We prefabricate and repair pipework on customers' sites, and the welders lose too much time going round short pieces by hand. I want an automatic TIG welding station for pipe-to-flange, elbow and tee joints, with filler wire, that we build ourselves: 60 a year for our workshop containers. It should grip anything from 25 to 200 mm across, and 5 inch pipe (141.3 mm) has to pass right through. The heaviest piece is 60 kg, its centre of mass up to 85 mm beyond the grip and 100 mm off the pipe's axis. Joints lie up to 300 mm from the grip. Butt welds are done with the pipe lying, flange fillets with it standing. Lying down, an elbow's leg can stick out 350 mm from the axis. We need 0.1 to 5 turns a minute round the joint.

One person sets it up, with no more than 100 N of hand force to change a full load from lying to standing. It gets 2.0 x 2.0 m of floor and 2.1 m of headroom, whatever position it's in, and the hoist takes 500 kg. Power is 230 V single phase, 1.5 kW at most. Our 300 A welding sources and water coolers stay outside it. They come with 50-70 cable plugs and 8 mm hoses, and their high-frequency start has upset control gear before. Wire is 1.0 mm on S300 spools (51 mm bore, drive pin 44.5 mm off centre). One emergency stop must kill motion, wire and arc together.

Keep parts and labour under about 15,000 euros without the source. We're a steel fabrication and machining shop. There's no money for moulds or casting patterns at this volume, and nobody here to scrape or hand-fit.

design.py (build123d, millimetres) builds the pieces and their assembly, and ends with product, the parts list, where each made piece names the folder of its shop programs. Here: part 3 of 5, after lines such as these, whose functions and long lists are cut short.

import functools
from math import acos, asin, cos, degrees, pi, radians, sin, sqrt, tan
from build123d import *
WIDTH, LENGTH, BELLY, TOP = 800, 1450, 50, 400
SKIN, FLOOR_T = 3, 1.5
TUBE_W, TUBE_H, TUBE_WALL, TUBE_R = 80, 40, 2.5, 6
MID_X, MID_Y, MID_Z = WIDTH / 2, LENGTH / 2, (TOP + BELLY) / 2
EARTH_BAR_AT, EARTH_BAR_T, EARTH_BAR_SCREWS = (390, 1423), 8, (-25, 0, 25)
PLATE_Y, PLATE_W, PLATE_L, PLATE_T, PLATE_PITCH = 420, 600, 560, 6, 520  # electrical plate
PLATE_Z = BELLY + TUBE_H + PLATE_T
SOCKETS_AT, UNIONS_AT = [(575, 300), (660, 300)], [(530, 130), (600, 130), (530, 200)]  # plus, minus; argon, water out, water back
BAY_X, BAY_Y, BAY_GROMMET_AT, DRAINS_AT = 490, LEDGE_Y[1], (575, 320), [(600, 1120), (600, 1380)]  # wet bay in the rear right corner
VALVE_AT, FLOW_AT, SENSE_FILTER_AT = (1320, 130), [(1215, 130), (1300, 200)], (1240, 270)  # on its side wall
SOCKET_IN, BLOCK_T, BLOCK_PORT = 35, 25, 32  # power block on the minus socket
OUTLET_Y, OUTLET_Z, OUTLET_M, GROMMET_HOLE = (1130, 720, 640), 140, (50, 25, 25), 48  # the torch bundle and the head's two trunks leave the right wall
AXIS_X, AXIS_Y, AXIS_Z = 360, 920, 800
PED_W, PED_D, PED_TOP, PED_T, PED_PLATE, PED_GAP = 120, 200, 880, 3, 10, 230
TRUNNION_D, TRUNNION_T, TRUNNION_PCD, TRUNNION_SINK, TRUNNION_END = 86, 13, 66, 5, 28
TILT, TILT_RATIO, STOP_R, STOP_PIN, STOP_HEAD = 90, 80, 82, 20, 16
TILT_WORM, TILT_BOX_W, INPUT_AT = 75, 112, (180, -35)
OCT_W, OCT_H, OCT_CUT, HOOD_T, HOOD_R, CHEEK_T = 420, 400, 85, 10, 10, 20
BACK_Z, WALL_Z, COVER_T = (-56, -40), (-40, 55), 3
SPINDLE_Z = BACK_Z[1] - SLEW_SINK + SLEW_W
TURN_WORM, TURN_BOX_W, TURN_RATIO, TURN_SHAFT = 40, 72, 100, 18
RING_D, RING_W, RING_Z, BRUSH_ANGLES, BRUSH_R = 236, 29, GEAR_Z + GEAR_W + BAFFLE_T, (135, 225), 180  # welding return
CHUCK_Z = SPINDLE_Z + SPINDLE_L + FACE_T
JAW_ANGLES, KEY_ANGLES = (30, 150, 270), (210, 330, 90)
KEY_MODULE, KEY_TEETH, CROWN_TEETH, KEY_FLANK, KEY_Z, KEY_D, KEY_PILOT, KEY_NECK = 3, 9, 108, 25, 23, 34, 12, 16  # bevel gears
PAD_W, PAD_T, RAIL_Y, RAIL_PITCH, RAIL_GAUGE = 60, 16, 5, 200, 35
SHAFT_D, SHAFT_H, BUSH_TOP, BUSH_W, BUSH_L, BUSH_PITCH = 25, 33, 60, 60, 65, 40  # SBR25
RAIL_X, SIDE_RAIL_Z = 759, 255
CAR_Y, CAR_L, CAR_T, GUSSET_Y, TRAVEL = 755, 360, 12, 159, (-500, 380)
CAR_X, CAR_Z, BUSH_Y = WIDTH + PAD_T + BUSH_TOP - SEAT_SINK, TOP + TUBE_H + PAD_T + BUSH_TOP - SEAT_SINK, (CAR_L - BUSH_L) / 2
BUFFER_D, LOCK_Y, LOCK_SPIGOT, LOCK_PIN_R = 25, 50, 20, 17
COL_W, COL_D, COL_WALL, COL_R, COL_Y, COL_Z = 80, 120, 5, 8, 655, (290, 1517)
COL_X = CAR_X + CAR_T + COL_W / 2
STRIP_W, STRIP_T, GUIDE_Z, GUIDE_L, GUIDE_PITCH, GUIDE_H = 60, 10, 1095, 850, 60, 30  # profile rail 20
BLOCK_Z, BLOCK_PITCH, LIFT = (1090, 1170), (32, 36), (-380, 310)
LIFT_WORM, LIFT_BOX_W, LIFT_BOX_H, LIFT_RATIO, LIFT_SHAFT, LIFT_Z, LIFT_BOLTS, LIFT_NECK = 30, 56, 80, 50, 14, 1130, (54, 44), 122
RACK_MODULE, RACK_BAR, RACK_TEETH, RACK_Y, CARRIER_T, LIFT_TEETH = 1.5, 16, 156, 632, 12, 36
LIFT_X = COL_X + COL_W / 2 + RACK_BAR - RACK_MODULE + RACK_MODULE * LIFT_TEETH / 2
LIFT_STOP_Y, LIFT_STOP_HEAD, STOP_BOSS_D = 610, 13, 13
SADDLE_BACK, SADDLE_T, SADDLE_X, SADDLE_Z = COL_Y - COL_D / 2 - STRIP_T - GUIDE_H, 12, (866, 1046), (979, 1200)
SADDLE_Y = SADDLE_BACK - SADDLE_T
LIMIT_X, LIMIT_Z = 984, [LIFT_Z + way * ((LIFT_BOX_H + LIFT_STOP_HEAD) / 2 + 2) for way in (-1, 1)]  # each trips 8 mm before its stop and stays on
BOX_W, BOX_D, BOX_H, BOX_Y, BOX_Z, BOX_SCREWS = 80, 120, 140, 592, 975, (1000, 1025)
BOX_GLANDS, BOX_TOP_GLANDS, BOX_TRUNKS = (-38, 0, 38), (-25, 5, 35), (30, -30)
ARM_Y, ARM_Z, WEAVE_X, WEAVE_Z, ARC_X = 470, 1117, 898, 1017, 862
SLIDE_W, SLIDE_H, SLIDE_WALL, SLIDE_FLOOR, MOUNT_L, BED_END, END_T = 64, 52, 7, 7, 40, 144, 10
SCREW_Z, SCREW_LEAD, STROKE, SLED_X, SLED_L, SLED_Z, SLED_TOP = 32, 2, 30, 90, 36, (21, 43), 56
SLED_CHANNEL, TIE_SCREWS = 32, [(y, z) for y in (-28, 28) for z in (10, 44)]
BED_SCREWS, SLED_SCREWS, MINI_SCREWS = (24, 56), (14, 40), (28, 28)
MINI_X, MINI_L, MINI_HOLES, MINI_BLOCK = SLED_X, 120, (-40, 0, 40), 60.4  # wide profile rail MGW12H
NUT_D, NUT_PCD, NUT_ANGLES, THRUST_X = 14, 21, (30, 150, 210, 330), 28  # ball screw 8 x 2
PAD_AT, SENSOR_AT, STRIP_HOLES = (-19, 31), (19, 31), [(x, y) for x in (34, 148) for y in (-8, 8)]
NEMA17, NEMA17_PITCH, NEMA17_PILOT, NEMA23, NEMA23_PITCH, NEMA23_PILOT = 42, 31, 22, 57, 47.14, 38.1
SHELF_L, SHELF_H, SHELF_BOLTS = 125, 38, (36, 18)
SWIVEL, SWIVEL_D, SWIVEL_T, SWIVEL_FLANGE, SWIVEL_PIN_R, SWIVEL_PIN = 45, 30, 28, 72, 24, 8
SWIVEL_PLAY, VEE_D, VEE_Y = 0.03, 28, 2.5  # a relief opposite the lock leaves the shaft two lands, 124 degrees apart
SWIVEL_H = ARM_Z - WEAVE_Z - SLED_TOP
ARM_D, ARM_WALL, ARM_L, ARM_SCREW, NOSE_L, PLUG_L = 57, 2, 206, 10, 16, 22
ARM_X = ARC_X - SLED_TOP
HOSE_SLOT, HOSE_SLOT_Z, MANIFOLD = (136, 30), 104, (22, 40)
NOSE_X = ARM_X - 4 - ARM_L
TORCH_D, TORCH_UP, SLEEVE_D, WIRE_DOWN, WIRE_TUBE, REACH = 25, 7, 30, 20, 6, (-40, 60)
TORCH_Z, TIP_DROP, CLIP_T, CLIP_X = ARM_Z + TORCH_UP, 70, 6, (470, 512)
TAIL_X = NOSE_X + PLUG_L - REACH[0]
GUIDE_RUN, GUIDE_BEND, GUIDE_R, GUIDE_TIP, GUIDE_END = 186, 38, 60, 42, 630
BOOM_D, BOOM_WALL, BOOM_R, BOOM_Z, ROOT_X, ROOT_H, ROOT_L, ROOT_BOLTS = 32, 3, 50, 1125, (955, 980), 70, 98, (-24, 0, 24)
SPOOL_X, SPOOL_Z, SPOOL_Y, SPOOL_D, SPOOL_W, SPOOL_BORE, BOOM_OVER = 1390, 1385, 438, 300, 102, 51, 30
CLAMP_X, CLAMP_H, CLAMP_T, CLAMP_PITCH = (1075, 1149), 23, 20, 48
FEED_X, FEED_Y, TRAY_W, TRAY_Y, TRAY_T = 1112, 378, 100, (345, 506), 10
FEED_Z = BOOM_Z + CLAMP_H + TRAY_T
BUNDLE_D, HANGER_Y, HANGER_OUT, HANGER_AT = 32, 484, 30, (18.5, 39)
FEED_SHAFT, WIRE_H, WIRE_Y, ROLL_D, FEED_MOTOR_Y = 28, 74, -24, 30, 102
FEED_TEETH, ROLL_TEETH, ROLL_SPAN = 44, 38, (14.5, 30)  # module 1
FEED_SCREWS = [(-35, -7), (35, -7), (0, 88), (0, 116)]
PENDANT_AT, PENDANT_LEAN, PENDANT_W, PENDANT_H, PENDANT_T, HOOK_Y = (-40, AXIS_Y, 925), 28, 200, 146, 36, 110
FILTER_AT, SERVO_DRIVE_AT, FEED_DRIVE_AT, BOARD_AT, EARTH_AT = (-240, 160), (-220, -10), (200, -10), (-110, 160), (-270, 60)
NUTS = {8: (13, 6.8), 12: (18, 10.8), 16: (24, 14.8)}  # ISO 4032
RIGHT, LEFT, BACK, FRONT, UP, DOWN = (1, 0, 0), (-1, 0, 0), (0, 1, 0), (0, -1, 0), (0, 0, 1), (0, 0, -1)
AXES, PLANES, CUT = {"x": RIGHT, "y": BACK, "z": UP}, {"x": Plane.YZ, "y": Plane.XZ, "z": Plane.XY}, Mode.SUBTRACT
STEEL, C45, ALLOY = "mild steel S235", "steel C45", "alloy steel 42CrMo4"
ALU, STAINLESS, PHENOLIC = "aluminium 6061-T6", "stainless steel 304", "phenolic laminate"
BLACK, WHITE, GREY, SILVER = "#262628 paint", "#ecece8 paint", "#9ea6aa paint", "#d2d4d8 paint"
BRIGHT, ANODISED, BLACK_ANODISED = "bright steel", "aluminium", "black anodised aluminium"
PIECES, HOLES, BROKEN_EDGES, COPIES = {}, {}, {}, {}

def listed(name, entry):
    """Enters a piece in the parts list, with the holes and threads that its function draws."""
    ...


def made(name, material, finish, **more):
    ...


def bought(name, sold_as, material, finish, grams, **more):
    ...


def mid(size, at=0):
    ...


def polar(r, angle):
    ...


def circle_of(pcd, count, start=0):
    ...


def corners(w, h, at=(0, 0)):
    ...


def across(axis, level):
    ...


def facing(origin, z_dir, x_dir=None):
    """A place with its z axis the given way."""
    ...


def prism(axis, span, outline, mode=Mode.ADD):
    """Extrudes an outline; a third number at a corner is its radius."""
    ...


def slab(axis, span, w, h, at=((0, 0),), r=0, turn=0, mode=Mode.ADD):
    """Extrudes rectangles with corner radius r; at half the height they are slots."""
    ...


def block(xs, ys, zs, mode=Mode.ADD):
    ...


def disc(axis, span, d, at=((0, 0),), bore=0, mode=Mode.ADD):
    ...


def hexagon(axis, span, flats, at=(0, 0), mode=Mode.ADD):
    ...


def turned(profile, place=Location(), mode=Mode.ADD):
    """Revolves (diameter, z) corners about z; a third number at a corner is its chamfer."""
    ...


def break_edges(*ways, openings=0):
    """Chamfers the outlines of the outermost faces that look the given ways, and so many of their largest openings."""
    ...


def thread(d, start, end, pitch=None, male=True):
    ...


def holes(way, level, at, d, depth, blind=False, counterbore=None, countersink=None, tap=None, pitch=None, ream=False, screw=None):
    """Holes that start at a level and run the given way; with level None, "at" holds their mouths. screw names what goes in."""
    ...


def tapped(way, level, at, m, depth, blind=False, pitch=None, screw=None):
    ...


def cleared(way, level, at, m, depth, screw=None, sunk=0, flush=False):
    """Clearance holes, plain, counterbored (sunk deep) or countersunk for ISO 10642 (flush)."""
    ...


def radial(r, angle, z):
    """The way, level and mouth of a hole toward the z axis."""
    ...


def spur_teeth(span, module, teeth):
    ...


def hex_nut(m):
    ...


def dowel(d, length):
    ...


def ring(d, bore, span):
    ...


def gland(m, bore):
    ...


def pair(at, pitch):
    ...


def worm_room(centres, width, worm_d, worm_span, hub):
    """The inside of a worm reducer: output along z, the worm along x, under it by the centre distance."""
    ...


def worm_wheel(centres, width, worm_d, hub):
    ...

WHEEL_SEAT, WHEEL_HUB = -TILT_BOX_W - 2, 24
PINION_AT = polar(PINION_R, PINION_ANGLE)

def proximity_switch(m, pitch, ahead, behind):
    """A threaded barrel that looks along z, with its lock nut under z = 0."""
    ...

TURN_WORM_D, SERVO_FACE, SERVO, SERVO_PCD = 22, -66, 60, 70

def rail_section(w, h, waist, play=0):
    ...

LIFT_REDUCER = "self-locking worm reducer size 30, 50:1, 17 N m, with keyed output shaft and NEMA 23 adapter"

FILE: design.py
LIFT_WORM_D, GUARD_H, LIFT_SEAT = 16, 40, SADDLE_BACK - RACK_Y + RACK_BAR / 2


@bought("Lift reducer", LIFT_REDUCER, "aluminium", GREY, 1100)
def make_lift_reducer():
    with BuildPart() as case:
        worm = (-LIFT_WORM, -LIFT_BOX_W / 2)
        slab("z", (-LIFT_BOX_W, 0), LIFT_BOX_H, 88, [(0, -13)], r=4)
        disc("x", (LIFT_BOX_H / 2, 56), 46, [worm])
        slab("x", (52, LIFT_NECK), 68, 68, [worm], r=7)
        worm_room(LIFT_WORM, LIFT_BOX_W, LIFT_WORM_D, (-32, LIFT_NECK - 6), 22)
        disc("x", (LIFT_NECK - 2, LIFT_NECK), NEMA23_PILOT, [worm], mode=CUT)
        disc("x", (LIFT_NECK - 8, LIFT_NECK), 12, [worm], mode=CUT)
        tapped(LEFT, LIFT_NECK, corners(NEMA23_PITCH, NEMA23_PITCH, worm), 4, 10, blind=True)
        tapped(DOWN, 0, corners(*LIFT_BOLTS), 6, 12, blind=True)
        tapped(UP, -LIFT_BOX_W, corners(*LIFT_BOLTS), 6, 12, blind=True)
    return case.part


@made("Pinion guard", ALU, ANODISED)
def make_pinion_guard():  # keeps fingers out of the rack's mesh
    with BuildPart() as guard:
        back = -LIFT_BOX_W - GUARD_H
        slab("z", (back, -LIFT_BOX_W), LIFT_BOX_H - 2, 57, [(0, -5.5)], r=4)
        disc("z", (back + 3, -LIFT_BOX_W), RACK_MODULE * (LIFT_TEETH + 4), mode=CUT)
        cleared(UP, back, [at for at in corners(*LIFT_BOLTS) if at[1] < 0], 6, GUARD_H, "Guard screw")
    return guard.part


@bought("Lift output shaft", LIFT_REDUCER, "steel", BRIGHT, 330)
def make_lift_output_shaft():
    with BuildPart() as shaft:
        end = LIFT_SEAT - RACK_BAR + 0.5
        worm_wheel(LIFT_WORM, LIFT_BOX_W, LIFT_WORM_D, 22)
        disc("z", (-1, 0), 22, mode=CUT)
        turned([(0, -LIFT_BOX_W), (20, -LIFT_BOX_W), (20, LIFT_SEAT), (LIFT_SHAFT - 0.03, LIFT_SEAT), (LIFT_SHAFT - 0.03, end, 0.5), (0, end)])
        block((0, LIFT_SHAFT / 2 + 2), mid(4.95), (end + 1, LIFT_SEAT))
        tapped(UP, end, [(0, 0)], 6, 14, blind=True)
    return shaft.part


@bought("Lift worm", LIFT_REDUCER, "steel", BRIGHT, 200)
def make_lift_worm():
    with BuildPart() as worm:
        disc("z", (6, LIFT_NECK + 32), LIFT_WORM_D)
        flat_stub((6, 21), 8, CUT)
    return worm.part


def flat_stub(span, d, mode=Mode.ADD):
    """A D shaft along z, or its hole."""
    with BuildSketch(across("z", span[0])) as sketch:
        Circle(d / 2)
        with Locations((d - 0.5, 0)):
            Rectangle(d, d, mode=CUT)
    extrude(sketch.sketch, span[1] - span[0], mode=mode)


def stepper_case(size, length, pilot, shaft):
    """End bells on a laminated stack; its face lies on z = 0."""
    for span, cut in (((-8, 0), 0.07), ((8 - length, -8), 0.15), ((-length, 8 - length), 0.07)):
        a, b = size / 2, size * (0.5 - cut)
        prism("z", span, [(a, -b), (a, b), (b, a), (-b, a), (-a, b), (-a, -b), (-b, -a), (b, -a)])
    disc("z", (0, 1.6), pilot - 0.04)
    block(mid(16), (size / 2, size / 2 + 5), (1 - length, 9 - length))  # keyed plug
    disc("z", (3 - length, 2), shaft + 0.1, mode=CUT)
    disc("z", (8.9 - length, -8.9), 0.6 * size + 0.6, mode=CUT)


def stepper_rotor(size, length, shaft, out):
    with BuildPart() as rotor:
        disc("z", (4 - length, 4), shaft)
        disc("z", (9 - length, -9), 0.6 * size)
        flat_stub((4, out), shaft)
    return rotor.part


LIFT_MOTOR = "NEMA 23 stepper motor with encoder, 57 x 56, D shaft 8, 1.2 N m, 2.8 A"


@bought("Lift motor", LIFT_MOTOR, "steel", "black paint", 520)
def make_lift_motor():
    with BuildPart() as motor:
        stepper_case(NEMA23, 56, NEMA23_PILOT, 8)
        slab("z", (-56, -5), 14, 14, corners(NEMA23_PITCH + 5, NEMA23_PITCH + 5), r=4, mode=CUT)
        cleared(UP, -5, corners(NEMA23_PITCH, NEMA23_PITCH), 4, 5, "Lift motor screw")
    return motor.part


@bought("Lift rotor", LIFT_MOTOR, "steel", BRIGHT, 230)
def make_lift_rotor():
    return stepper_rotor(NEMA23, 56, 8, 21)


@listed("Lift stop nut", {"bought": "ISO4032 M8"})
def make_lift_stop_nut():
    return hex_nut(8)


@bought("Lift limit switch", "inductive proximity switch M8 x 1, 24 V", "brass", "nickel", 20)
def make_lift_limit_switch():  # sees the stop screws
    return proximity_switch(8, 1, LIFT_STOP_Y - SADDLE_Y - LIFT_STOP_HEAD / 2 - 1.5, 8)


def on_saddle(places):
    return [(x - COL_X, z - LIFT_Z) for x, z in places]


SHELF_Z = WEAVE_Z - SHELF_H / 2


@made("Saddle", ALU, ANODISED)
def make_saddle():
    with BuildPart() as saddle:
        (x0, x1), (z0, z1) = [x - COL_X for x in SADDLE_X], [z - LIFT_Z for z in SADDLE_Z]
        prism("y", (0, SADDLE_T), [(x0, z0, 3), (x1, z0, 3), (x1, 44, 3), (x1 - 46, 44, 9), (x1 - 46, z1, 3), (x0 + 32, z1, 3), (x0, z1 - 50, 3)])
        for z in BLOCK_Z:
            cleared(BACK, 0, corners(*BLOCK_PITCH, (0, z - LIFT_Z)), 5, SADDLE_T, "Saddle screw", sunk=5.5)
        cleared(BACK, 0, on_saddle(corners(*reversed(LIFT_BOLTS), (LIFT_X, LIFT_Z))), 6, SADDLE_T, "Lift reducer screw, thread lock", sunk=6.5)
        tapped(BACK, 0, on_saddle([(LIMIT_X, z) for z in LIMIT_Z]), 8, SADDLE_T, pitch=1)
        cleared(FRONT, SADDLE_T, on_saddle(corners(*SHELF_BOLTS, (WEAVE_X, SHELF_Z))), 6, SADDLE_T, "Shelf screw")
        cleared(FRONT, SADDLE_T, on_saddle([(sum(ROOT_X) / 2, BOOM_Z + z) for z in ROOT_BOLTS]), 10, SADDLE_T, "Boom screw")
        holes(BACK, 0, on_saddle([(WEAVE_X - SENSOR_AT[0], WEAVE_Z + SENSOR_AT[1])]), 10, SADDLE_T)  # the weave's home switch and its lead pass here
        tapped(LEFT, x1, [(SADDLE_T / 2, z - LIFT_Z) for z in BOX_SCREWS], 5, 12, blind=True)
    return saddle.part


@made("Slide shelf", ALU, ANODISED)
def make_slide_shelf():
    with BuildPart() as shelf:
        block(mid(SLIDE_W + 4), (-SHELF_L, 0), mid(SHELF_H))
        slab("z", (-SHELF_H / 2, SHELF_H / 2 - 8), 38, 84, [(0, -74)], r=9, mode=CUT)
        tapped(FRONT, 0, corners(*SHELF_BOLTS), 6, 16, blind=True)
        cleared(UP, -SHELF_H / 2, corners(*reversed(BED_SCREWS), (0, ARM_Y - SADDLE_Y)), 4, SHELF_H, "Weave bed screw", sunk=6)
    return shelf.part


JUNCTION_BOX = "die-cast terminal box 140 x 120 x 80 with lid, two-deck 48-way terminal strip and screen clamps"


@bought("Junction box", JUNCTION_BOX, "aluminium", GREY, 520)
def make_junction_box():
    with BuildPart() as box:
        slab("x", (0, BOX_W - 4), BOX_D, BOX_H, r=5)
        slab("x", (3, BOX_W), BOX_D - 8, BOX_H - 8, r=2, mode=CUT)
        slab("x", (3, BOX_W - 4), 10, 10, corners(BOX_D - 14, BOX_H - 14))
        block((3, 22), (5, 25), mid(110))
        tapped(LEFT, BOX_W - 4, corners(BOX_D - 14, BOX_H - 14), 4, 10, blind=True)
        tapped(BACK, -BOX_D / 2, [(30, z) for z in BOX_GLANDS], 12, 4, pitch=1.5)
        tapped(DOWN, BOX_H / 2, [(50, y) for y in BOX_TOP_GLANDS], 12, 4, pitch=1.5)
        tapped(FRONT, BOX_D / 2, [(45, z) for z in BOX_TRUNKS], 25, 4, pitch=1.5)
        cleared(LEFT, 3, [(SADDLE_Y + SADDLE_T / 2 - BOX_Y, z - BOX_Z) for z in BOX_SCREWS], 5, 3, "Box screw")
    return box.part

@bought("Junction box lid", "lid of the terminal box 140 x 120", "aluminium", GREY, 150)
def make_junction_box_lid():
    with BuildPart() as lid:
        slab("x", (BOX_W - 4, BOX_W), BOX_D, BOX_H, r=5)
        cleared(LEFT, BOX_W, corners(BOX_D - 14, BOX_H - 14), 4, 4, "Lid screw")
    return lid.part


@bought("Box gland", "cable gland M12", "PA6", "black plastic", 5)
def make_box_gland():
    return gland(12, 7)


@bought("Trunk gland", "cable gland M25", "PA6", "black plastic", 20)
def make_trunk_gland():
    return gland(25, 15)


# ---------------------------------------------------------------- motorised slide: one for the weave, one for the arc length
def guide_room():
    """The guide's carriage runs on into the motor block and the end plate."""
    slab("x", mid(MINI_BLOCK + 2 * STROKE + 1.6, SLED_X), 45, 17, [(0, SLIDE_FLOOR + 6.5)], r=3.5, mode=CUT)


@made("Slide bed", ALU, BLACK_ANODISED)
def make_slide_bed():
    with BuildPart() as bed:
        block((MOUNT_L, BED_END), mid(SLIDE_W), (0, SLIDE_H))
        block((MOUNT_L, BED_END), mid(SLIDE_W - 2 * SLIDE_WALL), (SLIDE_FLOOR + 9, SLIDE_H), CUT)
        block((MOUNT_L, BED_END), mid(42), (SLIDE_FLOOR, SLIDE_H), CUT)
        tapped(DOWN, SLIDE_FLOOR, [(MINI_X + x, 0) for x in MINI_HOLES], 4, SLIDE_FLOOR)
        tapped(UP, 0, corners(*BED_SCREWS, (SLED_X, 0)), 4, 10, blind=True)
        tapped(RIGHT, MOUNT_L, TIE_SCREWS, 3, 9, blind=True)
        tapped(LEFT, BED_END, TIE_SCREWS, 3, 9, blind=True)
    return bed.part


@made("Slide motor block", ALU, ANODISED)
def make_slide_motor_block():
    with BuildPart() as mount:
        block((0, MOUNT_L), mid(SLIDE_W), (0, SLIDE_H))
        guide_room()
        disc("x", (0, THRUST_X), NEMA17_PILOT, [(0, SCREW_Z)], mode=CUT)  # NEMA 17 pilot
        holes(RIGHT, THRUST_X, [(0, SCREW_Z)], 15, MOUNT_L - THRUST_X, ream=True)
        cleared(RIGHT, 0, TIE_SCREWS, 3, MOUNT_L, "Motor block screw", sunk=17)
        tapped(RIGHT, 0, corners(NEMA17_PITCH, NEMA17_PITCH, (0, SCREW_Z)), 3, 7, blind=True)
        disc("x", (MOUNT_L - 4, MOUNT_L), 8.2, [PAD_AT], mode=CUT)
        holes(DOWN, SLIDE_H, [(x, 0) for x in (8, 18)], 5, SLIDE_H - SCREW_Z - 9)  # the way to the coupling's screws
        tapped(DOWN, SLIDE_H, STRIP_HOLES[:2], 3, 6, blind=True)
    return mount.part


@made("Slide end plate", ALU, ANODISED)
def make_slide_end_plate():
    with BuildPart() as plate:
        block((BED_END, BED_END + END_T), mid(SLIDE_W), (0, SLIDE_H))
        guide_room()
        cleared(LEFT, BED_END + END_T, TIE_SCREWS, 3, END_T, "End plate screw", sunk=3.2)
        tapped(LEFT, BED_END + END_T, [SENSOR_AT], 5, END_T, pitch=0.5)
        tapped(DOWN, SLIDE_H, STRIP_HOLES[2:], 3, 6, blind=True)
    return plate.part


@made("Slide dust cover", STAINLESS, "stainless steel")
def make_slide_dust_cover():
    with BuildPart() as cover:
        slab("z", (0, 1), BED_END + END_T, 29, [((BED_END + END_T) / 2, 0)], r=1)
        cleared(DOWN, 1, STRIP_HOLES, 3, 1, "Dust cover screw")
        break_edges(UP)
    return cover.part


NUT_SCREWS = [(y, SCREW_Z + z) for y, z in (polar(NUT_PCD / 2, angle) for angle in NUT_ANGLES)]


@made("Slide table", ALU, BLACK_ANODISED)
def make_slide_table():
    with BuildPart() as table:
        block(mid(SLED_L), mid(SLIDE_W - 2 * SLIDE_WALL - 2), (SLED_Z[0], SLED_TOP))
        block(mid(SLED_L), mid(SLED_CHANNEL), (SLED_Z[1], SLED_TOP), CUT)  # the dust cover passes here
        holes(LEFT, SLED_L / 2, [(0, SCREW_Z)], NUT_D + 0.5, SLED_L)
        tapped(LEFT, SLED_L / 2, NUT_SCREWS, 3, 5.5, blind=True)
        cleared(DOWN, SLED_TOP, corners(*MINI_SCREWS), 3, SLED_TOP - SLED_Z[0], "Table screw", sunk=SLED_TOP - SLED_Z[1])
        tapped(DOWN, SLED_TOP, corners(*SLED_SCREWS), 4, 10, blind=True)
    return table.part


SLIDE_GUIDE = "profile rail and carriage MGW12H, wide and long, 120 long, 5.1 kN, 57 N m"


@bought("Slide rail", SLIDE_GUIDE, "bearing steel", "ground steel", 179)
def make_slide_rail():
    with BuildPart() as rail:
        prism("x", mid(MINI_L), rail_section(24, 8.5, 22))
        holes(DOWN, 8.5, [(x, 0) for x in MINI_HOLES], 4.5, 8.5, counterbore=(8, 4.5), screw="Slide rail screw")
    return rail.part


@bought("Slide block", SLIDE_GUIDE, "bearing steel", "ground steel", 103)
def make_slide_block():
    with BuildPart() as carriage:
        block(mid(45.6), mid(40), (3.4, 14))
        block(mid(MINI_BLOCK), mid(39), (3.4, 13.5))
        prism("x", mid(MINI_BLOCK), rail_section(24, 8.5, 22, 0.03), CUT)
        tapped(DOWN, 14, corners(*MINI_SCREWS), 3, 4, blind=True)
    return carriage.part


BALL_SCREW = "ball screw and nut 8 x 2, thread 102 long, 1.3 kN"
FLANGE_T = 1.2  # bearing F696


@bought("Ball screw", BALL_SCREW, "bearing steel", BRIGHT, 45)
def make_ball_screw():
    with BuildPart() as screw:
        turned([(0, 13), (5, 13, 0.3), (5, 22.5), (6, 22.5), (6, MOUNT_L + FLANGE_T), (8, MOUNT_L + FLANGE_T), (8, BED_END - 0.8, 0.5), (0, BED_END - 0.8)])
        thread(6, (0, 0, 22.5), (0, 0, THRUST_X), 0.75)
    return screw.part


@bought("Ball nut", BALL_SCREW, "bearing steel", "grey steel", 19)
def make_ball_nut():
    with BuildPart() as nut:
        face = SLED_L / 2
        disc("x", (face, face + 4), 27, [(0, SCREW_Z)])
        block((face, face + 4), mid(27), mid(18, SCREW_Z), Mode.INTERSECT)
        disc("x", (face - 12, face), NUT_D, [(0, SCREW_Z)])
        disc("x", (face - 12, face + 4), 8.05, [(0, SCREW_Z)], mode=CUT)
        cleared(LEFT, face + 4, NUT_SCREWS, 3, 4, "Ball nut screw")
    return nut.part


SCREW_BEARING = "flanged ball bearing F696-2Z, 6 x 15 x 5"


@bought("Screw bearing outer ring", SCREW_BEARING, "bearing steel", "ground steel", 3)
def make_screw_bearing_outer_ring():  # a pair, back to back
    with BuildPart() as race:
        turned([(10.6, FLANGE_T - 5), (15, FLANGE_T - 5, 0.3), (15, 0), (17, 0), (17, FLANGE_T - 0.1), (10.6, FLANGE_T - 0.1)])
    return race.part


@bought("Screw bearing inner ring", SCREW_BEARING, "bearing steel", "ground steel", 1.5)
def make_screw_bearing_inner_ring():
    return ring(10.5, 6, (FLANGE_T - 5, FLANGE_T))


@bought("Screw lock nut", "bearing lock nut M6 x 0.75", "steel", "blackened steel", 1.1)
def make_screw_lock_nut():
    with BuildPart() as nut:
        hexagon("z", (-3.5, 0), 9)
        tapped(DOWN, 0, [(0, 0)], 6, 3.5, pitch=0.75)
    return nut.part


@bought("Coupling", "bellows coupling 16 x 18, bores 5", "aluminium", ANODISED, 8)
def make_coupling():
    with BuildPart() as coupling:
        turned([(5, 4), (16, 4), (16, 11), (12, 11.5), (15, 12.3), (12, 13), (15, 13.7), (12, 14.5), (16, 15), (16, 22), (5, 22)])
        tapped(LEFT, 8, [(0, 8), (0, 18)], 3, 6.2)
    return coupling.part


SLIDE_MOTOR = "NEMA 17 stepper motor with encoder, 42 x 40, D shaft 5, 0.42 N m, 1.7 A"


@bought("Slide motor", SLIDE_MOTOR, "steel", "black paint", 220)
def make_slide_motor():
    with BuildPart() as motor:
        stepper_case(NEMA17, 40, NEMA17_PILOT, 5)
        cleared(UP, -40, corners(NEMA17_PITCH, NEMA17_PITCH), 3, 40, "Slide motor screw")
    return motor.part


@bought("Slide rotor", SLIDE_MOTOR, "steel", BRIGHT, 80)
def make_slide_rotor():
    return stepper_rotor(NEMA17, 40, 5, 12)


@bought("Slide buffer", "self-adhesive rubber buffer 8 x 6", "rubber", "black rubber", 0.4)
def make_slide_buffer():
    return ring(8, 0, (0, 6))


@bought("Slide home switch", "inductive proximity switch M5 x 0.5, 27 long, 24 V, range 3 mm on aluminium", "stainless steel", "stainless steel", 4)
def make_slide_home_switch():  # trips 1 mm before the buffer, and is set by its thread
    return proximity_switch(5, 0.5, END_T + 4, 13)


# ---------------------------------------------------------------- torch swivel, arm and torch
@made("Swivel block", ALU, BLACK_ANODISED)
def make_swivel_block():
    with BuildPart() as housing:
        block(mid(52), mid(SLIDE_W), (-SWIVEL_H, 6 - SWIVEL_H))
        prism("x", mid(SWIVEL_T), [(-SLIDE_W / 2, -SWIVEL_H), (SLIDE_W / 2, -SWIVEL_H), (SLIDE_W / 2, 32, 8), (-SLIDE_W / 2, 32, 8)])
        disc("x", mid(SWIVEL_T), SWIVEL_D, mode=CUT)
        disc("x", mid(SWIVEL_T), VEE_D, [(VEE_Y, 0)], mode=CUT)  # the lock wedges the shaft between the lands, so that the arm can't rock
        with BuildSketch(across("x", -SWIVEL_T / 2)):  # the stop pin's track
            with BuildLine(mode=Mode.PRIVATE):
                track = CenterArc((0, 0), SWIVEL_PIN_R, 90 - SWIVEL + 1, 2 * SWIVEL - 2)
            SlotArc(track, SWIVEL_PIN + 0.9)
        extrude(amount=6, mode=CUT)
        tapped(BACK, -SLIDE_W / 2, [(0, 0)], 8, (SLIDE_W - SWIVEL_D) / 2 + 1)
        cleared(DOWN, 6 - SWIVEL_H, corners(*reversed(SLED_SCREWS)), 4, 6, "Swivel block screw", flush=True)
    return housing.part


SWIVEL_NECK = WEAVE_X - SWIVEL_T / 2 - ARC_X
SWIVEL_END = SWIVEL_NECK + SWIVEL_T + 0.15


@made("Swivel shaft", C45, "blackened steel")
def make_swivel_shaft():
    with BuildPart() as shaft:
        journal, flange = SWIVEL_D - SWIVEL_PLAY, SWIVEL_NECK - 1
        turned([(0, 0), (SWIVEL_FLANGE, 0, 0.5), (SWIVEL_FLANGE, flange, 1), (38, flange), (38, SWIVEL_NECK), (journal, SWIVEL_NECK), (journal, SWIVEL_END, 0.8), (0, SWIVEL_END)])
        cleared(DOWN, flange, corners(*BED_SCREWS), 4, flange, "Arc bed screw", sunk=4.5)
        holes(DOWN, flange, [(SWIVEL_PIN_R, 0)], SWIVEL_PIN, flange, ream=True)
        tapped(DOWN, SWIVEL_END, [(0, 0)], 6, 14, blind=True)
    return shaft.part


@listed("Swivel stop pin", {"bought": "ISO2338 8x20"})
def make_swivel_stop_pin():
    return dowel(SWIVEL_PIN, 20)


@listed("Tilt stop pin", {"bought": "ISO2338 20x36"})
def make_tilt_stop_pin():
    return dowel(STOP_PIN, 36)


@listed("Pedestal dowel", {"bought": "ISO2338 8x20"})
def make_pedestal_dowel():
    return dowel(8, 20)


@made("Swivel cap", STAINLESS, "stainless steel")
def make_swivel_cap():
    with BuildPart() as cap:
        disc("z", (0, 3), 40)
        cleared(DOWN, 3, [(0, 0)], 6, 3, "Swivel cap screw")
    return cap.part


SWIVEL_LEVER = "clamping lever M8 x 25 with brass tip and red push button"


@bought("Swivel lock lever", SWIVEL_LEVER, "zinc", "#e4e0d8 paint", 55)
def make_swivel_lock_lever():
    with BuildPart() as lever:
        turned([(0, 0), (8, 0, 1), (8, 25), (15, 25), (15, 34), (0, 34)])
        slab("z", (27, 34), 70, 9, [(5, 0)], r=4.5)
        thread(8, (0, 0, 1), (0, 0, 25))
    return lever.part


@bought("Swivel lock button", SWIVEL_LEVER, "ABS", "#e0183c plastic", 6)
def make_swivel_lock_button():
    with BuildPart() as button:
        turned([(0, 34), (19, 34), (21, 54, 2), (0, 54)])
    return button.part


ARM_BORE = ARM_D - 2 * ARM_WALL


@made("Arm spigot", ALU, ANODISED)
def make_arm_spigot():
    with BuildPart() as spigot:
        turned([(0, 0), (ARM_D, 0, 0.5), (ARM_D, 4), (ARM_BORE - 0.3, 4), (ARM_BORE - 0.3, 4 + PLUG_L, 1), (0, 4 + PLUG_L)])
        cleared(DOWN, 4 + PLUG_L, corners(*SLED_SCREWS), 4, 4 + PLUG_L, "Arm spigot screw", sunk=9)
        for angle in range(0, 360, 90):
            tapped(*radial(ARM_BORE / 2 - 0.15, angle, 4 + ARM_SCREW), 5, 9, blind=True)
    return spigot.part


@made("Arm tube", STAINLESS, "stainless steel")
def make_arm_tube():
    with BuildPart() as tube:
        disc("z", (0, ARM_L), ARM_D, bore=ARM_BORE)
        slab("y", (0, ARM_D), *HOSE_SLOT, [(0, HOSE_SLOT_Z)], r=HOSE_SLOT[1] / 2, turn=90, mode=CUT)  # hose and liner enter from behind
        for angle in range(0, 360, 90):
            cleared(*radial(ARM_D / 2, angle, ARM_SCREW), 5, ARM_WALL + 0.5, "Arm root screw, thread lock")
        for angle in (120, 240):
            cleared(*radial(ARM_D / 2, angle, ARM_L - ARM_SCREW), 5, ARM_WALL + 0.5, "Arm nose screw, thread lock")
    return tube.part


@made("Arm nose", ALU, ANODISED)
def make_arm_nose():
    with BuildPart() as nose:
        turned([(0, -PLUG_L), (ARM_BORE - 0.3, -PLUG_L, 1), (ARM_BORE - 0.3, 0), (ARM_D, 0), (ARM_D, NOSE_L, 2), (0, NOSE_L)])
        disc("z", (-PLUG_L, NOSE_L), SLEEVE_D, [(TORCH_UP, 0)], mode=CUT)
        holes(DOWN, NOSE_L, [(-WIRE_DOWN, 0)], WIRE_TUBE + 2, NOSE_L + PLUG_L)
        for angle in (120, 240):
            tapped(*radial(ARM_BORE / 2 - 0.15, angle, -ARM_SCREW), 5, 9, blind=True)
        tapped(*radial(ARM_D / 2, 0, NOSE_L / 2 - 1), 6, (ARM_D - SLEEVE_D) / 2 - TORCH_UP + 0.5)
    return nose.part


@made("Insulating sleeve", PHENOLIC, "#a8773c plastic")
def make_insulating_sleeve():  # phenolic laminate
    with BuildPart() as sleeve:
        turned([(TORCH_D + 0.1, -PLUG_L), (SLEEVE_D + 0.05, -PLUG_L, 0.5), (SLEEVE_D + 0.05, NOSE_L), (SLEEVE_D + 4, NOSE_L), (SLEEVE_D + 4, NOSE_L + 2), (TORCH_D + 0.1, NOSE_L + 2, 0.5)])
        holes(*radial(SLEEVE_D / 2 + 0.1, 0, NOSE_L / 2 - 1), 7, 4)
    return sleeve.part


TORCH = "water-cooled machine TIG torch 300 A with insulating barrel, collet, gas lens, cup, 2.4 mm tungsten and short back cap"
TAIL = TAIL_X - AXIS_X


@bought("Torch body", TORCH, PHENOLIC, "#b89a4c plastic", 200)
def make_torch_body():
    with BuildPart() as body:
        disc("x", (15, TAIL), TORCH_D)
        disc("x", (TAIL, TAIL + 14), 16)
        disc("x", (8, 15), 12)
        disc("x", (8, TAIL + 14), 6, mode=CUT)
        thread(12, (8, 0, 0), (15, 0, 0), 1)
        thread(16, (TAIL, 0, 0), (TAIL + 14, 0, 0), 1.5)
    return body.part


COLLET = (-20, 6)


@bought("Torch head", TORCH, "copper", "copper", 190)
def make_torch_head():
    with BuildPart() as head:
        slab("z", (-19, 14), 30, 28, r=3)
        disc("z", (-25, -19), 12)
        thread(12, (0, 0, -25), (0, 0, -19), 1.5)
        disc("z", (COLLET[0], 14), 7, mode=CUT)
        disc("z", (-25, COLLET[0]), 2.5, mode=CUT)
        disc("z", (-25, COLLET[0]), 1, circle_of(5.6, 6), mode=CUT)  # argon
        disc("x", (0, 15), 6, mode=CUT)
        tapped(DOWN, 14, [(0, 0)], 8, 10, pitch=1)
        tapped(LEFT, 15, [(0, 0)], 12, 9, pitch=1)
    return head.part


@bought("Gas cup", TORCH, "ceramic", "#f29ac0 plastic", 18)
def make_gas_cup():
    with BuildPart() as cup:
        turned([(0, -19), (20, -19), (20, -22), (23, -22), (23, -52), (16, -57), (15, -64), (11, -64), (11, -54), (17, -49), (17, -25), (0, -25)])
        tapped(DOWN, -19, [(0, 0)], 12, 6, pitch=1.5)
    return cup.part


@bought("Tungsten", TORCH, "tungsten", "grey steel", 9)
def make_tungsten():
    with BuildPart() as electrode:
        turned([(0, -TIP_DROP), (0.4, -TIP_DROP), (2.4, 4 - TIP_DROP), (2.4, COLLET[0]), *[(4.4, z) for z in COLLET], (0, COLLET[1])])  # with its collet
    return electrode.part


@bought("Back cap", TORCH, "bakelite", "#3a3238 plastic", 5)
def make_back_cap():
    with BuildPart() as cap:
        turned([(0, COLLET[1]), (8, COLLET[1]), (8, 15), (10, 15), (10, 21), (17, 22), (17, 29, 1.5), (0, 29)])
        thread(8, (0, 0, COLLET[1]), (0, 0, 15), 1)
    return cap.part


@bought("Torch hose nut", "insulated angle coupling M16 x 1.5 for the torch's current, gas and water", "brass", "black plastic", 90)
def make_torch_hose_nut():
    with BuildPart() as nut:
        hexagon("z", (0, 16), 27)
        disc("z", (16, MANIFOLD[1]), MANIFOLD[0])
        tapped(UP, 0, [(0, 0)], 16, 16, pitch=1.5)
        disc("z", (16, 32), 6, mode=CUT)
        disc("x", (0, MANIFOLD[0]), 5, [(0, 28)], mode=CUT)
    return nut.part


WIRE_DROP = TORCH_UP + WIRE_DOWN


@made("Wire guide clip", "brass C360", "#6b4a2c brass")
def make_wire_guide_clip():
    with BuildPart() as clip:
        with BuildSketch() as outline:
            Circle(TORCH_D / 2 + 3)
            with Locations((-WIRE_DROP / 2 - 3, 0)):
                RectangleRounded(WIRE_DROP + 6, 14, 3)
            fillet([v for v in outline.vertices() if abs(abs(v.Y) - 7) < 0.01 and -16 < v.X < -10], 3.5)
        extrude(amount=CLIP_T)
        disc("z", (0, CLIP_T), TORCH_D + 0.1, mode=CUT)
        holes(DOWN, CLIP_T, [(-WIRE_DROP, 0)], WIRE_TUBE + 0.1, CLIP_T)
        tapped(FRONT, TORCH_D / 2 + 3, [(0, CLIP_T / 2)], 3, 3.2)
        tapped(FRONT, 7, [(-WIRE_DROP, CLIP_T / 2)], 3, 4.5)
    return clip.part


@made("Wire guide", "copper", "copper")
def make_wire_guide():
    with BuildPart() as guide:
        with BuildLine(Plane.XZ):
            Line((0, 0), (-GUIDE_RUN, 0))
            bend = CenterArc((-GUIDE_RUN, -GUIDE_R), GUIDE_R, 90, GUIDE_BEND)
            PolarLine(bend @ 1, GUIDE_TIP, 180 + GUIDE_BEND)
        with BuildSketch(Plane.YZ):
            Circle(WIRE_TUBE / 2)
            Circle(WIRE_TUBE / 2 - 2, mode=CUT)
        sweep()
    return guide.part


# ---------------------------------------------------------------- wire feeder and spool
@made("Boom root", STEEL, WHITE)
def make_boom_root():
    with BuildPart() as root:
        block(mid(ROOT_X[1] - ROOT_X[0]), (-ROOT_L, 0), mid(ROOT_H))
        tapped(FRONT, 0, [(0, z) for z in ROOT_BOLTS], 10, 22, blind=True)
    return root.part


BOOM_BUSH, BOOM_RUN, BOOM_RISE = 20, SPOOL_X - ROOT_X[1], SPOOL_Z - BOOM_Z


@made("Spool boom", STEEL, WHITE)
def make_spool_boom():
    with BuildPart() as boom:
        with BuildLine(Plane.XZ):
            FilletPolyline((0, 0), (BOOM_RUN, 0), (BOOM_RUN, BOOM_RISE + BOOM_OVER), radius=BOOM_R)
        with BuildSketch(Plane.YZ):
            Circle(BOOM_D / 2)
            Circle(BOOM_D / 2 - BOOM_WALL, mode=CUT)
        sweep()
        holes(BACK, -BOOM_D / 2, [(BOOM_RUN, BOOM_RISE)], BOOM_BUSH, BOOM_D)
    return boom.part


@made("Boom bush", STEEL, WHITE)
def make_boom_bush():  # takes the squeeze of the spool's spindle
    with BuildPart() as bush:
        turned([(0, -BOOM_D), (BOOM_BUSH - 0.1, -BOOM_D, 0.5), (BOOM_BUSH - 0.1, 0, 0.5), (0, 0)])
        holes(DOWN, 0, [(0, 0)], 12.5, BOOM_D)
    return bush.part


@bought("Boom plug", "ribbed tube plug for a 26 bore", "rubber", "white plastic", 5)
def make_boom_plug():
    with BuildPart() as plug:
        shank = BOOM_D - 2 * BOOM_WALL + 0.3
        turned([(0, -8), (shank, -8, 1), (shank, 0), (BOOM_D - 1, 0), (BOOM_D - 1, 3, 1), (0, 3)])
    return plug.part


@made("Boom clamp", ALU, BLACK_ANODISED)
def make_boom_clamp():
    with BuildPart() as half:
        prism("x", mid(CLAMP_T), [(-32, 1), (32, 1), (32, CLAMP_H, 3), (-32, CLAMP_H, 3)])
        disc("x", mid(CLAMP_T), BOOM_D, mode=CUT)
        cleared(DOWN, CLAMP_H, pair((0, 0), CLAMP_PITCH), 6, CLAMP_H - 1, "Boom clamp screw")
    return half.part


@made("Feeder tray", ALU, ANODISED)
def make_feeder_tray():
    with BuildPart() as tray:
        slab("z", (-TRAY_T, 0), TRAY_W, TRAY_Y[1] - TRAY_Y[0], [(0, sum(TRAY_Y) / 2 - FEED_Y)], r=5)
        tapped(UP, -TRAY_T, [hole for x in CLAMP_X for hole in pair((x - FEED_X, ARM_Y - FEED_Y), CLAMP_PITCH)], 6, TRAY_T)
        cleared(UP, -TRAY_T, FEED_SCREWS, 5, TRAY_T, "Feeder screw", sunk=5.5)
        tapped(LEFT, TRAY_W / 2, [(HANGER_Y - FEED_Y, -TRAY_T / 2)], 5, 12, blind=True)
    return tray.part


@bought("Clip spacer", "aluminium spacer 10 x 30, bore 5.3", "aluminium", BLACK_ANODISED, 4.6)
def make_clip_spacer():
    return ring(10, 5.3, (0, HANGER_OUT))


@bought("Bundle clip", "lined P-clip 32 mm, 12 wide", "steel", "blackened steel", 26)
def make_bundle_clip():  # carries the torch bundle's weight
    with BuildPart() as clip:
        block((0, 2), (-7, HANGER_AT[1]), mid(12))
        disc("z", mid(12), BUNDLE_D + 4, [HANGER_AT], bore=BUNDLE_D)
        cleared(LEFT, 2, [(0, 0)], 5, 2, "Bundle clip screw, thread lock")
    return clip.part


FEED_MOTOR = "DC motor 24 V 40 W with encoder, worm gearbox 90:1 and insulating flange"
ROLL_RISE, ROLL_CENTRES = WIRE_H - ROLL_D / 2 - FEED_SHAFT, (FEED_TEETH + ROLL_TEETH) / 2
ROLL_ANGLES = [90 + side * degrees(acos(ROLL_RISE / ROLL_CENTRES)) for side in (1, -1)]
ROLLS_AT = [(polar(ROLL_CENTRES, angle)[0], FEED_SHAFT + ROLL_RISE) for angle in ROLL_ANGLES]
ROLL_TURNS = [angle * (1 + FEED_TEETH / ROLL_TEETH) + 180 + 180 / ROLL_TEETH for angle in ROLL_ANGLES]  # in mesh
PRESS_AT = [(x, z + ROLL_D + 0.4) for x, z in ROLLS_AT]  # the wire stands 0.5 out of its groove
WINDOW_SCREWS = [(x, FEED_SHAFT) for x in (-52, 52)]
FEED_W, FEED_H, FEED_D, KNOB_X, ARM_TAIL, FEED_PLUG = 128, 124, 46, 72, 111, (0, FEED_MOTOR_Y + 31, 44)


@bought("Feeder motor", FEED_MOTOR, "steel", "#242426 paint", 1100)
def make_feeder_motor():
    with BuildPart() as motor:
        at = [(0, FEED_MOTOR_Y)]
        slab("z", (0, 66), 46, 46, at, r=3)
        disc("z", (66, 76), 36, at)
        slab("z", (76, 100), 46, 46, at, r=6)
        slab("z", (100, 172), 40, 40, at, r=7)
        disc("z", (172, 188), 38, at)
        slab("y", (FEED_MOTOR_Y, FEED_PLUG[1]), 16, 12, [(0, FEED_PLUG[2])], r=2)  # keyed plug
        disc("y", (58, FEED_MOTOR_Y), 44, [(0, FEED_SHAFT)])
        disc("y", (58, FEED_MOTOR_Y + 10), 10.1, [(0, FEED_SHAFT)], mode=CUT)
        disc("y", mid(12.2, FEED_MOTOR_Y), 25, [(0, FEED_SHAFT)], mode=CUT)
        tapped(UP, 0, FEED_SCREWS[2:], 5, 13, blind=True)
    return motor.part


@bought("Feeder barrier", FEED_MOTOR, "acetal", "white plastic", 170)
def make_feeder_barrier():  # insulates the rolls from the motor
    with BuildPart() as barrier:
        slab("y", (0, 58), 50, 52, [(0, FEED_SHAFT)], r=4)
        disc("y", (0, 58), 12, [(0, FEED_SHAFT)], mode=CUT)
    return barrier.part


@bought("Feeder head", "four-roll feed plate with axles and inlet guides", "PA6-GF30", "#c8cad4 plastic", 380)
def make_feeder_head():
    with BuildPart() as head:
        slab("y", (-14, 0), FEED_W, FEED_H, [(0, FEED_H / 2)], r=8)
        slab("y", (-34, -14), 20, 26, [(x, WIRE_H) for x in (-KNOB_X + 4, KNOB_X - 4)], r=3)
        disc("x", (-KNOB_X - 20, -KNOB_X), 12, [(WIRE_Y, WIRE_H)])
        disc("x", mid(200), 3, [(WIRE_Y, WIRE_H)], mode=CUT)
        disc("y", (-ROLL_SPAN[1] - 0.1, -14), 10, ROLLS_AT)
        disc("y", (0.1 - ROLL_SPAN[0], -14), 16, ROLLS_AT)
        tapped(BACK, -ROLL_SPAN[1] - 0.1, ROLLS_AT, 5, 12, blind=True)
        disc("y", (-14, 0), 10.1, [(0, FEED_SHAFT)], mode=CUT)
        tapped(UP, 0, FEED_SCREWS[:2], 5, 13, blind=True)
        tapped(BACK, -14, WINDOW_SCREWS, 4, 14)
        tapped(BACK, -14, [(0, ARM_TAIL)], 5, 14)
    return head.part


@bought("Feeder pressure arms", "pair of pressure arms with rolls and spring knobs for a four-roll feed plate", "zinc", "#3c3e50 paint", 380)
def make_feeder_pressure_arms():
    """Two arms on one pivot, each with its roll and its spring knob."""
    with BuildPart() as arms:
        slab("y", (-18, -14), 48, 36, [(x, z + 8) for x, z in PRESS_AT], r=8)
        slab("y", (-34, -18), 48, 9, [(x, z + 21.5) for x, z in PRESS_AT], r=3)
        disc("y", (-34, -14), 12, [(0, ARM_TAIL)])
        slab("y", mid(8, WIRE_Y), 2 * KNOB_X, 5, [(0, ARM_TAIL)])
        disc("y", (-30, -18), ROLL_D, PRESS_AT)
        disc("y", (-38, -30), 14, PRESS_AT)
        for x in (-KNOB_X, KNOB_X):
            turned([(0, 0), (7, 0), (7, 28), (14, 30), (14, 42), (20, 44), (19, 68, 2), (0, 68)], Pos(x, WIRE_Y, WIRE_H + 13))
        cleared(BACK, -34, [(0, ARM_TAIL)], 5, 20, "Pivot screw")
    return arms.part


@bought("Feed roll", "hardened feed roll 30 x 10 with V groove for 1.0 mm wire and gear m1 z38", "steel", BRIGHT, 80)
def make_feed_roll():
    with BuildPart() as roll:
        back, front = ROLL_SPAN
        spur_teeth((back, 17.5), 1, ROLL_TEETH)
        turned([(0, back), (ROLL_D, back), (ROLL_D, -WIRE_Y - 0.6), (ROLL_D - 2, -WIRE_Y), (ROLL_D, 0.6 - WIRE_Y), (ROLL_D, front, 0.5), (0, front)])
        disc("z", ROLL_SPAN, 10.1, mode=CUT)
    return roll.part


@bought("Roll screw", "flat knurled screw DIN653 M5x10", "steel", BRIGHT, 11)
def make_roll_screw():
    with BuildPart() as screw:
        turned([(0, -10), (5, -10), (5, 0), (20, 0, 0.4), (20, 4, 0.4), (0, 4)])
        thread(5, (0, 0, 0), (0, 0, -10))
    return screw.part


@bought("Feeder shaft", FEED_MOTOR, "steel", "grey steel", 110)
def make_feeder_shaft():
    with BuildPart() as shaft:
        disc("y", (-ROLL_SPAN[0], FEED_MOTOR_Y + 9), 10)
        disc("y", mid(12, FEED_MOTOR_Y), 24)
        hexagon("y", (-27.5, -ROLL_SPAN[0]), 8)
        tapped(BACK, -27.5, [(0, 0)], 5, 12, blind=True)
    return shaft.part


@bought("Feeder gear", "hardened feeder drive gear m1 z44, hexagon bore 8", "steel", "grey steel", 80)
def make_feeder_gear():
    with BuildPart() as gear:
        back, front = ROLL_SPAN
        spur_teeth((back, 20), 1, FEED_TEETH)
        disc("z", ROLL_SPAN, 18)
        hexagon("z", (back, front - 2), 8, mode=CUT)
        cleared(DOWN, front, [(0, 0)], 5, 2, "Feeder gear screw, thread lock")
    return gear.part


@bought("Feeder window", "clear guard for a four-roll feed plate", "PC", "clear", 70)
def make_feeder_window():
    with BuildPart() as cover:
        slab("y", (-FEED_D, -14), FEED_W, FEED_H, [(0, FEED_H / 2)], r=8)
        slab("y", (2 - FEED_D, -14), FEED_W - 4, FEED_H - 4, [(0, FEED_H / 2)], r=6, mode=CUT)
        block(mid(FEED_W), (-35, -14), (WIRE_H - 14, ARM_TAIL + 3), CUT)
        disc("y", (-FEED_D, -14), 12, [(0, FEED_SHAFT)], mode=CUT)
        disc("y", (-FEED_D, -14), 10, WINDOW_SCREWS)
        cleared(BACK, -FEED_D, WINDOW_SCREWS, 4, FEED_D - 14, "Window screw")
    return cover.part


SPOOL_HUB = "wire spool hub 51 mm with friction brake, stud M12"
HUB_BACK = SPOOL_Y - ARM_Y + BOOM_D / 2


@bought("Spool spindle", SPOOL_HUB, "steel", "blackened steel", 260)
def make_spool_spindle():
    with BuildPart() as spindle:
        turned([(0, HUB_BACK - 48), (12, HUB_BACK - 48, 1), (12, HUB_BACK), (40, HUB_BACK), (40, -6), (16, -6), (16, SPOOL_W + 20), (26, SPOOL_W + 20), (24, SPOOL_W + 30, 2), (0, SPOOL_W + 30)])
        thread(12, (0, 0, HUB_BACK - 48), (0, 0, HUB_BACK - 24))
    return spindle.part


@bought("Spool hub", SPOOL_HUB, "PA6", "black plastic", 160)
def make_spool_hub():
    with BuildPart() as hub:
        turned([(16.1, -6), (104, -6), (104, 0), (SPOOL_BORE - 0.4, 0), (SPOOL_BORE - 0.4, SPOOL_W - 4), (48, SPOOL_W - 4), (48, SPOOL_W + 20), (16.1, SPOOL_W + 20)])
        disc("z", (0, 12), 9.5, [(44.5, 0)])  # drive pin, ISO 544
        thread(48, (0, 0, SPOOL_W - 4), (0, 0, SPOOL_W + 20), 3)
    return hub.part


@bought("Spool nut", "spool hub nut M48 x 3", "PA6", "black plastic", 30)
def make_spool_nut():
    with BuildPart() as nut:
        disc("z", (0, 16), 60)
        slab("z", (4, 16), 88, 12, r=6, turn=90)
        tapped(UP, 0, [(0, 0)], 48, 16, pitch=3)
    return nut.part


@listed("Spindle nut", {"bought": "ISO7040 M12"})
def make_spindle_nut():
    plain, (flats, height) = hex_nut(12), NUTS[12]
    with BuildPart() as nut:
        add(plain)
        turned([(12, height), (flats - 1, height), (14.4, 14.4), (12, 14.4)])
    return nut.part


WIRE_SPOOL = "welding wire 1.0 mm on a spool S300 to ISO 544, part used"
DRUM_D, COIL_D = 206, 244


@bought("Wire spool", WIRE_SPOOL, "PS", "#f0ecea plastic", 700)
def make_wire_spool():
    with BuildPart() as spool:
        half = [(SPOOL_BORE, 0), (SPOOL_BORE + 8, 0), (SPOOL_BORE + 8, SPOOL_W / 2 - 2), (DRUM_D - 8, SPOOL_W / 2 - 2), (DRUM_D - 8, 0), (DRUM_D + 6, 0), (DRUM_D + 6, 2), (SPOOL_D - 6, 2), (SPOOL_D - 6, 0), (SPOOL_D, 0), (SPOOL_D, 5), (DRUM_D, 5)]
        turned(half + [(d, SPOOL_W - z) for d, z in reversed(half)])
        with Locations((0, 0, SPOOL_W / 2)), PolarLocations(64, 6, 30):
            Box(72, 3, SPOOL_W - 8)
        with Locations((0, 0, 1.5), (0, 0, SPOOL_W - 1.5)), PolarLocations((DRUM_D + SPOOL_D) / 4, 36):
            Box((SPOOL_D - DRUM_D) / 2 - 4, 2, 2)
        disc("z", (0, SPOOL_W / 2), 16, [(44.5, 0)], bore=10)
    return spool.part


@bought("Wire coil", WIRE_SPOOL, "stainless steel", "stainless steel", 7500)
def make_wire_coil():
    return ring(COIL_D, DRUM_D, (5, SPOOL_W - 5))


# ---------------------------------------------------------------- where the groups stand
CROSSING = (AXIS_X, AXIS_Y, AXIS_Z)
ROTATOR = facing(CROSSING, FRONT)
SPINDLE, CHUCK = ROTATOR * Pos(0, 0, SPINDLE_Z), ROTATOR * Pos(0, 0, CHUCK_Z)
TURN_BOX = ROTATOR * Pos(*PINION_AT, BACK_Z[0])
SERVO_AT = TURN_BOX * facing((SERVO_FACE, -TURN_WORM, -TURN_BOX_W / 2), RIGHT, FRONT)
BRUSHES = [ROTATOR * Rot(0, 0, angle) for angle in BRUSH_ANGLES]
JAWS = [CHUCK * Rot(0, 0, angle) for angle in JAW_ANGLES]
KEYS = [CHUCK * facing((0, 0, KEY_Z), (*polar(1, angle), 0), UP) for angle in KEY_ANGLES]
HUBS = [facing((AXIS_X - PED_GAP, AXIS_Y, AXIS_Z), RIGHT), facing((AXIS_X + PED_GAP, AXIS_Y, AXIS_Z), LEFT)]
TRUNNIONS = [facing((AXIS_X + way[0] * (OCT_W / 2 - TRUNNION_SINK), AXIS_Y, AXIS_Z), way) for way in (LEFT, RIGHT)]
TILT_BOX = facing((AXIS_X - PED_GAP - PED_PLATE, AXIS_Y, AXIS_Z), RIGHT)
TILT_WORM_AT = TILT_BOX * Pos(0, -TILT_WORM, -TILT_BOX_W / 2)
WHEEL = TILT_BOX * facing((*INPUT_AT, WHEEL_SEAT), DOWN, FRONT)
PENDANT_FACE = facing(PENDANT_AT, (-cos(radians(PENDANT_LEAN)), 0, sin(radians(PENDANT_LEAN))), FRONT)
PLATE = Pos(MID_X, PLATE_Y, PLATE_Z)
RAILS = [Pos(RAIL_X, RAIL_Y, TOP + TUBE_H + PAD_T), Pos(WIDTH + PAD_T, RAIL_Y, SIDE_RAIL_Z) * Rot(0, 90, 0)]
BUSHINGS = [rail * Pos(0, CAR_Y - RAIL_Y + y) for rail in RAILS for y in (-BUSH_Y, BUSH_Y)]
CARRIAGE = Pos(CAR_X, CAR_Y, CAR_Z)
TRAVEL_LOCK = facing((WIDTH + PAD_T + SHAFT_H + SHAFT_D / 2, CAR_Y + LOCK_Y, SIDE_RAIL_Z), RIGHT, DOWN)
GUIDE_Y, COL_SIDE = COL_Y - COL_D / 2 - STRIP_T, COL_X + COL_W / 2
LIFT_BOX = facing((LIFT_X, SADDLE_BACK, LIFT_Z), FRONT, UP)
LIFT_MOTOR_AT = LIFT_BOX * facing((LIFT_NECK, -LIFT_WORM, -LIFT_BOX_W / 2), LEFT)
BOX = Pos(SADDLE_X[1], BOX_Y, BOX_Z)
WEAVE, ARC = facing((WEAVE_X, ARM_Y - SLED_X, WEAVE_Z), UP, BACK), facing((ARC_X, ARM_Y, ARM_Z - SLED_X), LEFT, UP)
SCREW_AXIS = facing((0, 0, SCREW_Z), RIGHT, UP)
SLIDE_MOTORS = [WEAVE * SCREW_AXIS, ARC * SCREW_AXIS * Rot(0, 0, 180)]
SCREW_BEARINGS = [SCREW_AXIS * Pos(0, 0, MOUNT_L), SCREW_AXIS * facing((0, 0, THRUST_X), DOWN)]
SWIVEL_AT = facing((ARC_X, ARM_Y, ARM_Z), RIGHT, UP)
SWIVEL_LOCK = facing((WEAVE_X, ARM_Y - (SWIVEL_D - SWIVEL_PLAY) / 2, ARM_Z), FRONT, DOWN)
ARM, NOSE, TORCH_AT = facing((ARM_X, ARM_Y, ARM_Z), LEFT, UP), facing((NOSE_X, ARM_Y, ARM_Z), LEFT, UP), Pos(AXIS_X, ARM_Y, TORCH_Z)
TORCH_LOCK = Pos(NOSE_X - NOSE_L / 2 + 1, ARM_Y, TORCH_Z + TORCH_D / 2 + 12)
CLIPS = [facing((x + CLIP_T, ARM_Y, TORCH_Z), LEFT, UP) for x in CLIP_X]
FEED, SPOOL = Pos(FEED_X, FEED_Y, FEED_Z), facing((SPOOL_X, SPOOL_Y, SPOOL_Z), FRONT)
HANGER = FEED * Pos(TRAY_W / 2 + HANGER_OUT, HANGER_Y - FEED_Y, -TRAY_T / 2)

EARTH_POINTS = [PLATE * Pos(*EARTH_AT), *[Location((EARTH_BAR_AT[0] + x, EARTH_BAR_AT[1], BELLY + TUBE_H + EARTH_BAR_T), 180) for x in EARTH_BAR_SCREWS]]
EARTH_PARTS = ("Earth lug", "Earth washer", "Earth screw")
OUTLETS = [facing((WIDTH, y, OUTLET_Z), RIGHT) for y in OUTLET_Y]
BEDS, TABLES, SCREWS = ["saddle", "arc slide"], ["weave table", "arm"], ["weave screw", "arc screw"]
JAW_BODIES, KEY_BODIES = ["jaw A", "jaw B", "jaw C"], ["key pinion", "second pinion", "third pinion"]


def rear(at):
    return facing((at[0], LENGTH, at[1]), BACK)


def bay(at):
    return facing((BAY_X + SKIN, *at), RIGHT)


POWER_BLOCK, SENSE_FILTER = rear(SOCKETS_AT[1]) * Pos(0, 0, -SOCKET_IN), bay(SENSE_FILTER_AT) * Rot(0, 0, 90)


def both(*places):
    """The same places in the weave slide and the arc slide."""
    return [slide * place for slide in (WEAVE, ARC) for place in places or [Location()]]


def enter(name, shape, bodies, places):
    bodies = [bodies] if isinstance(bodies, str) else bodies
    for k, place in enumerate(places):
        copies = COPIES.setdefault(name, [])
        copies.append((f"{name}-{len(copies) + 1}", bodies[k * len(bodies) // len(places)], place))
    return [place * shape for place in places]


def put(bodies, make, *places):
    """Copies of a piece, shared evenly among the bodies."""
    return enter(make.piece, make(), bodies, places)
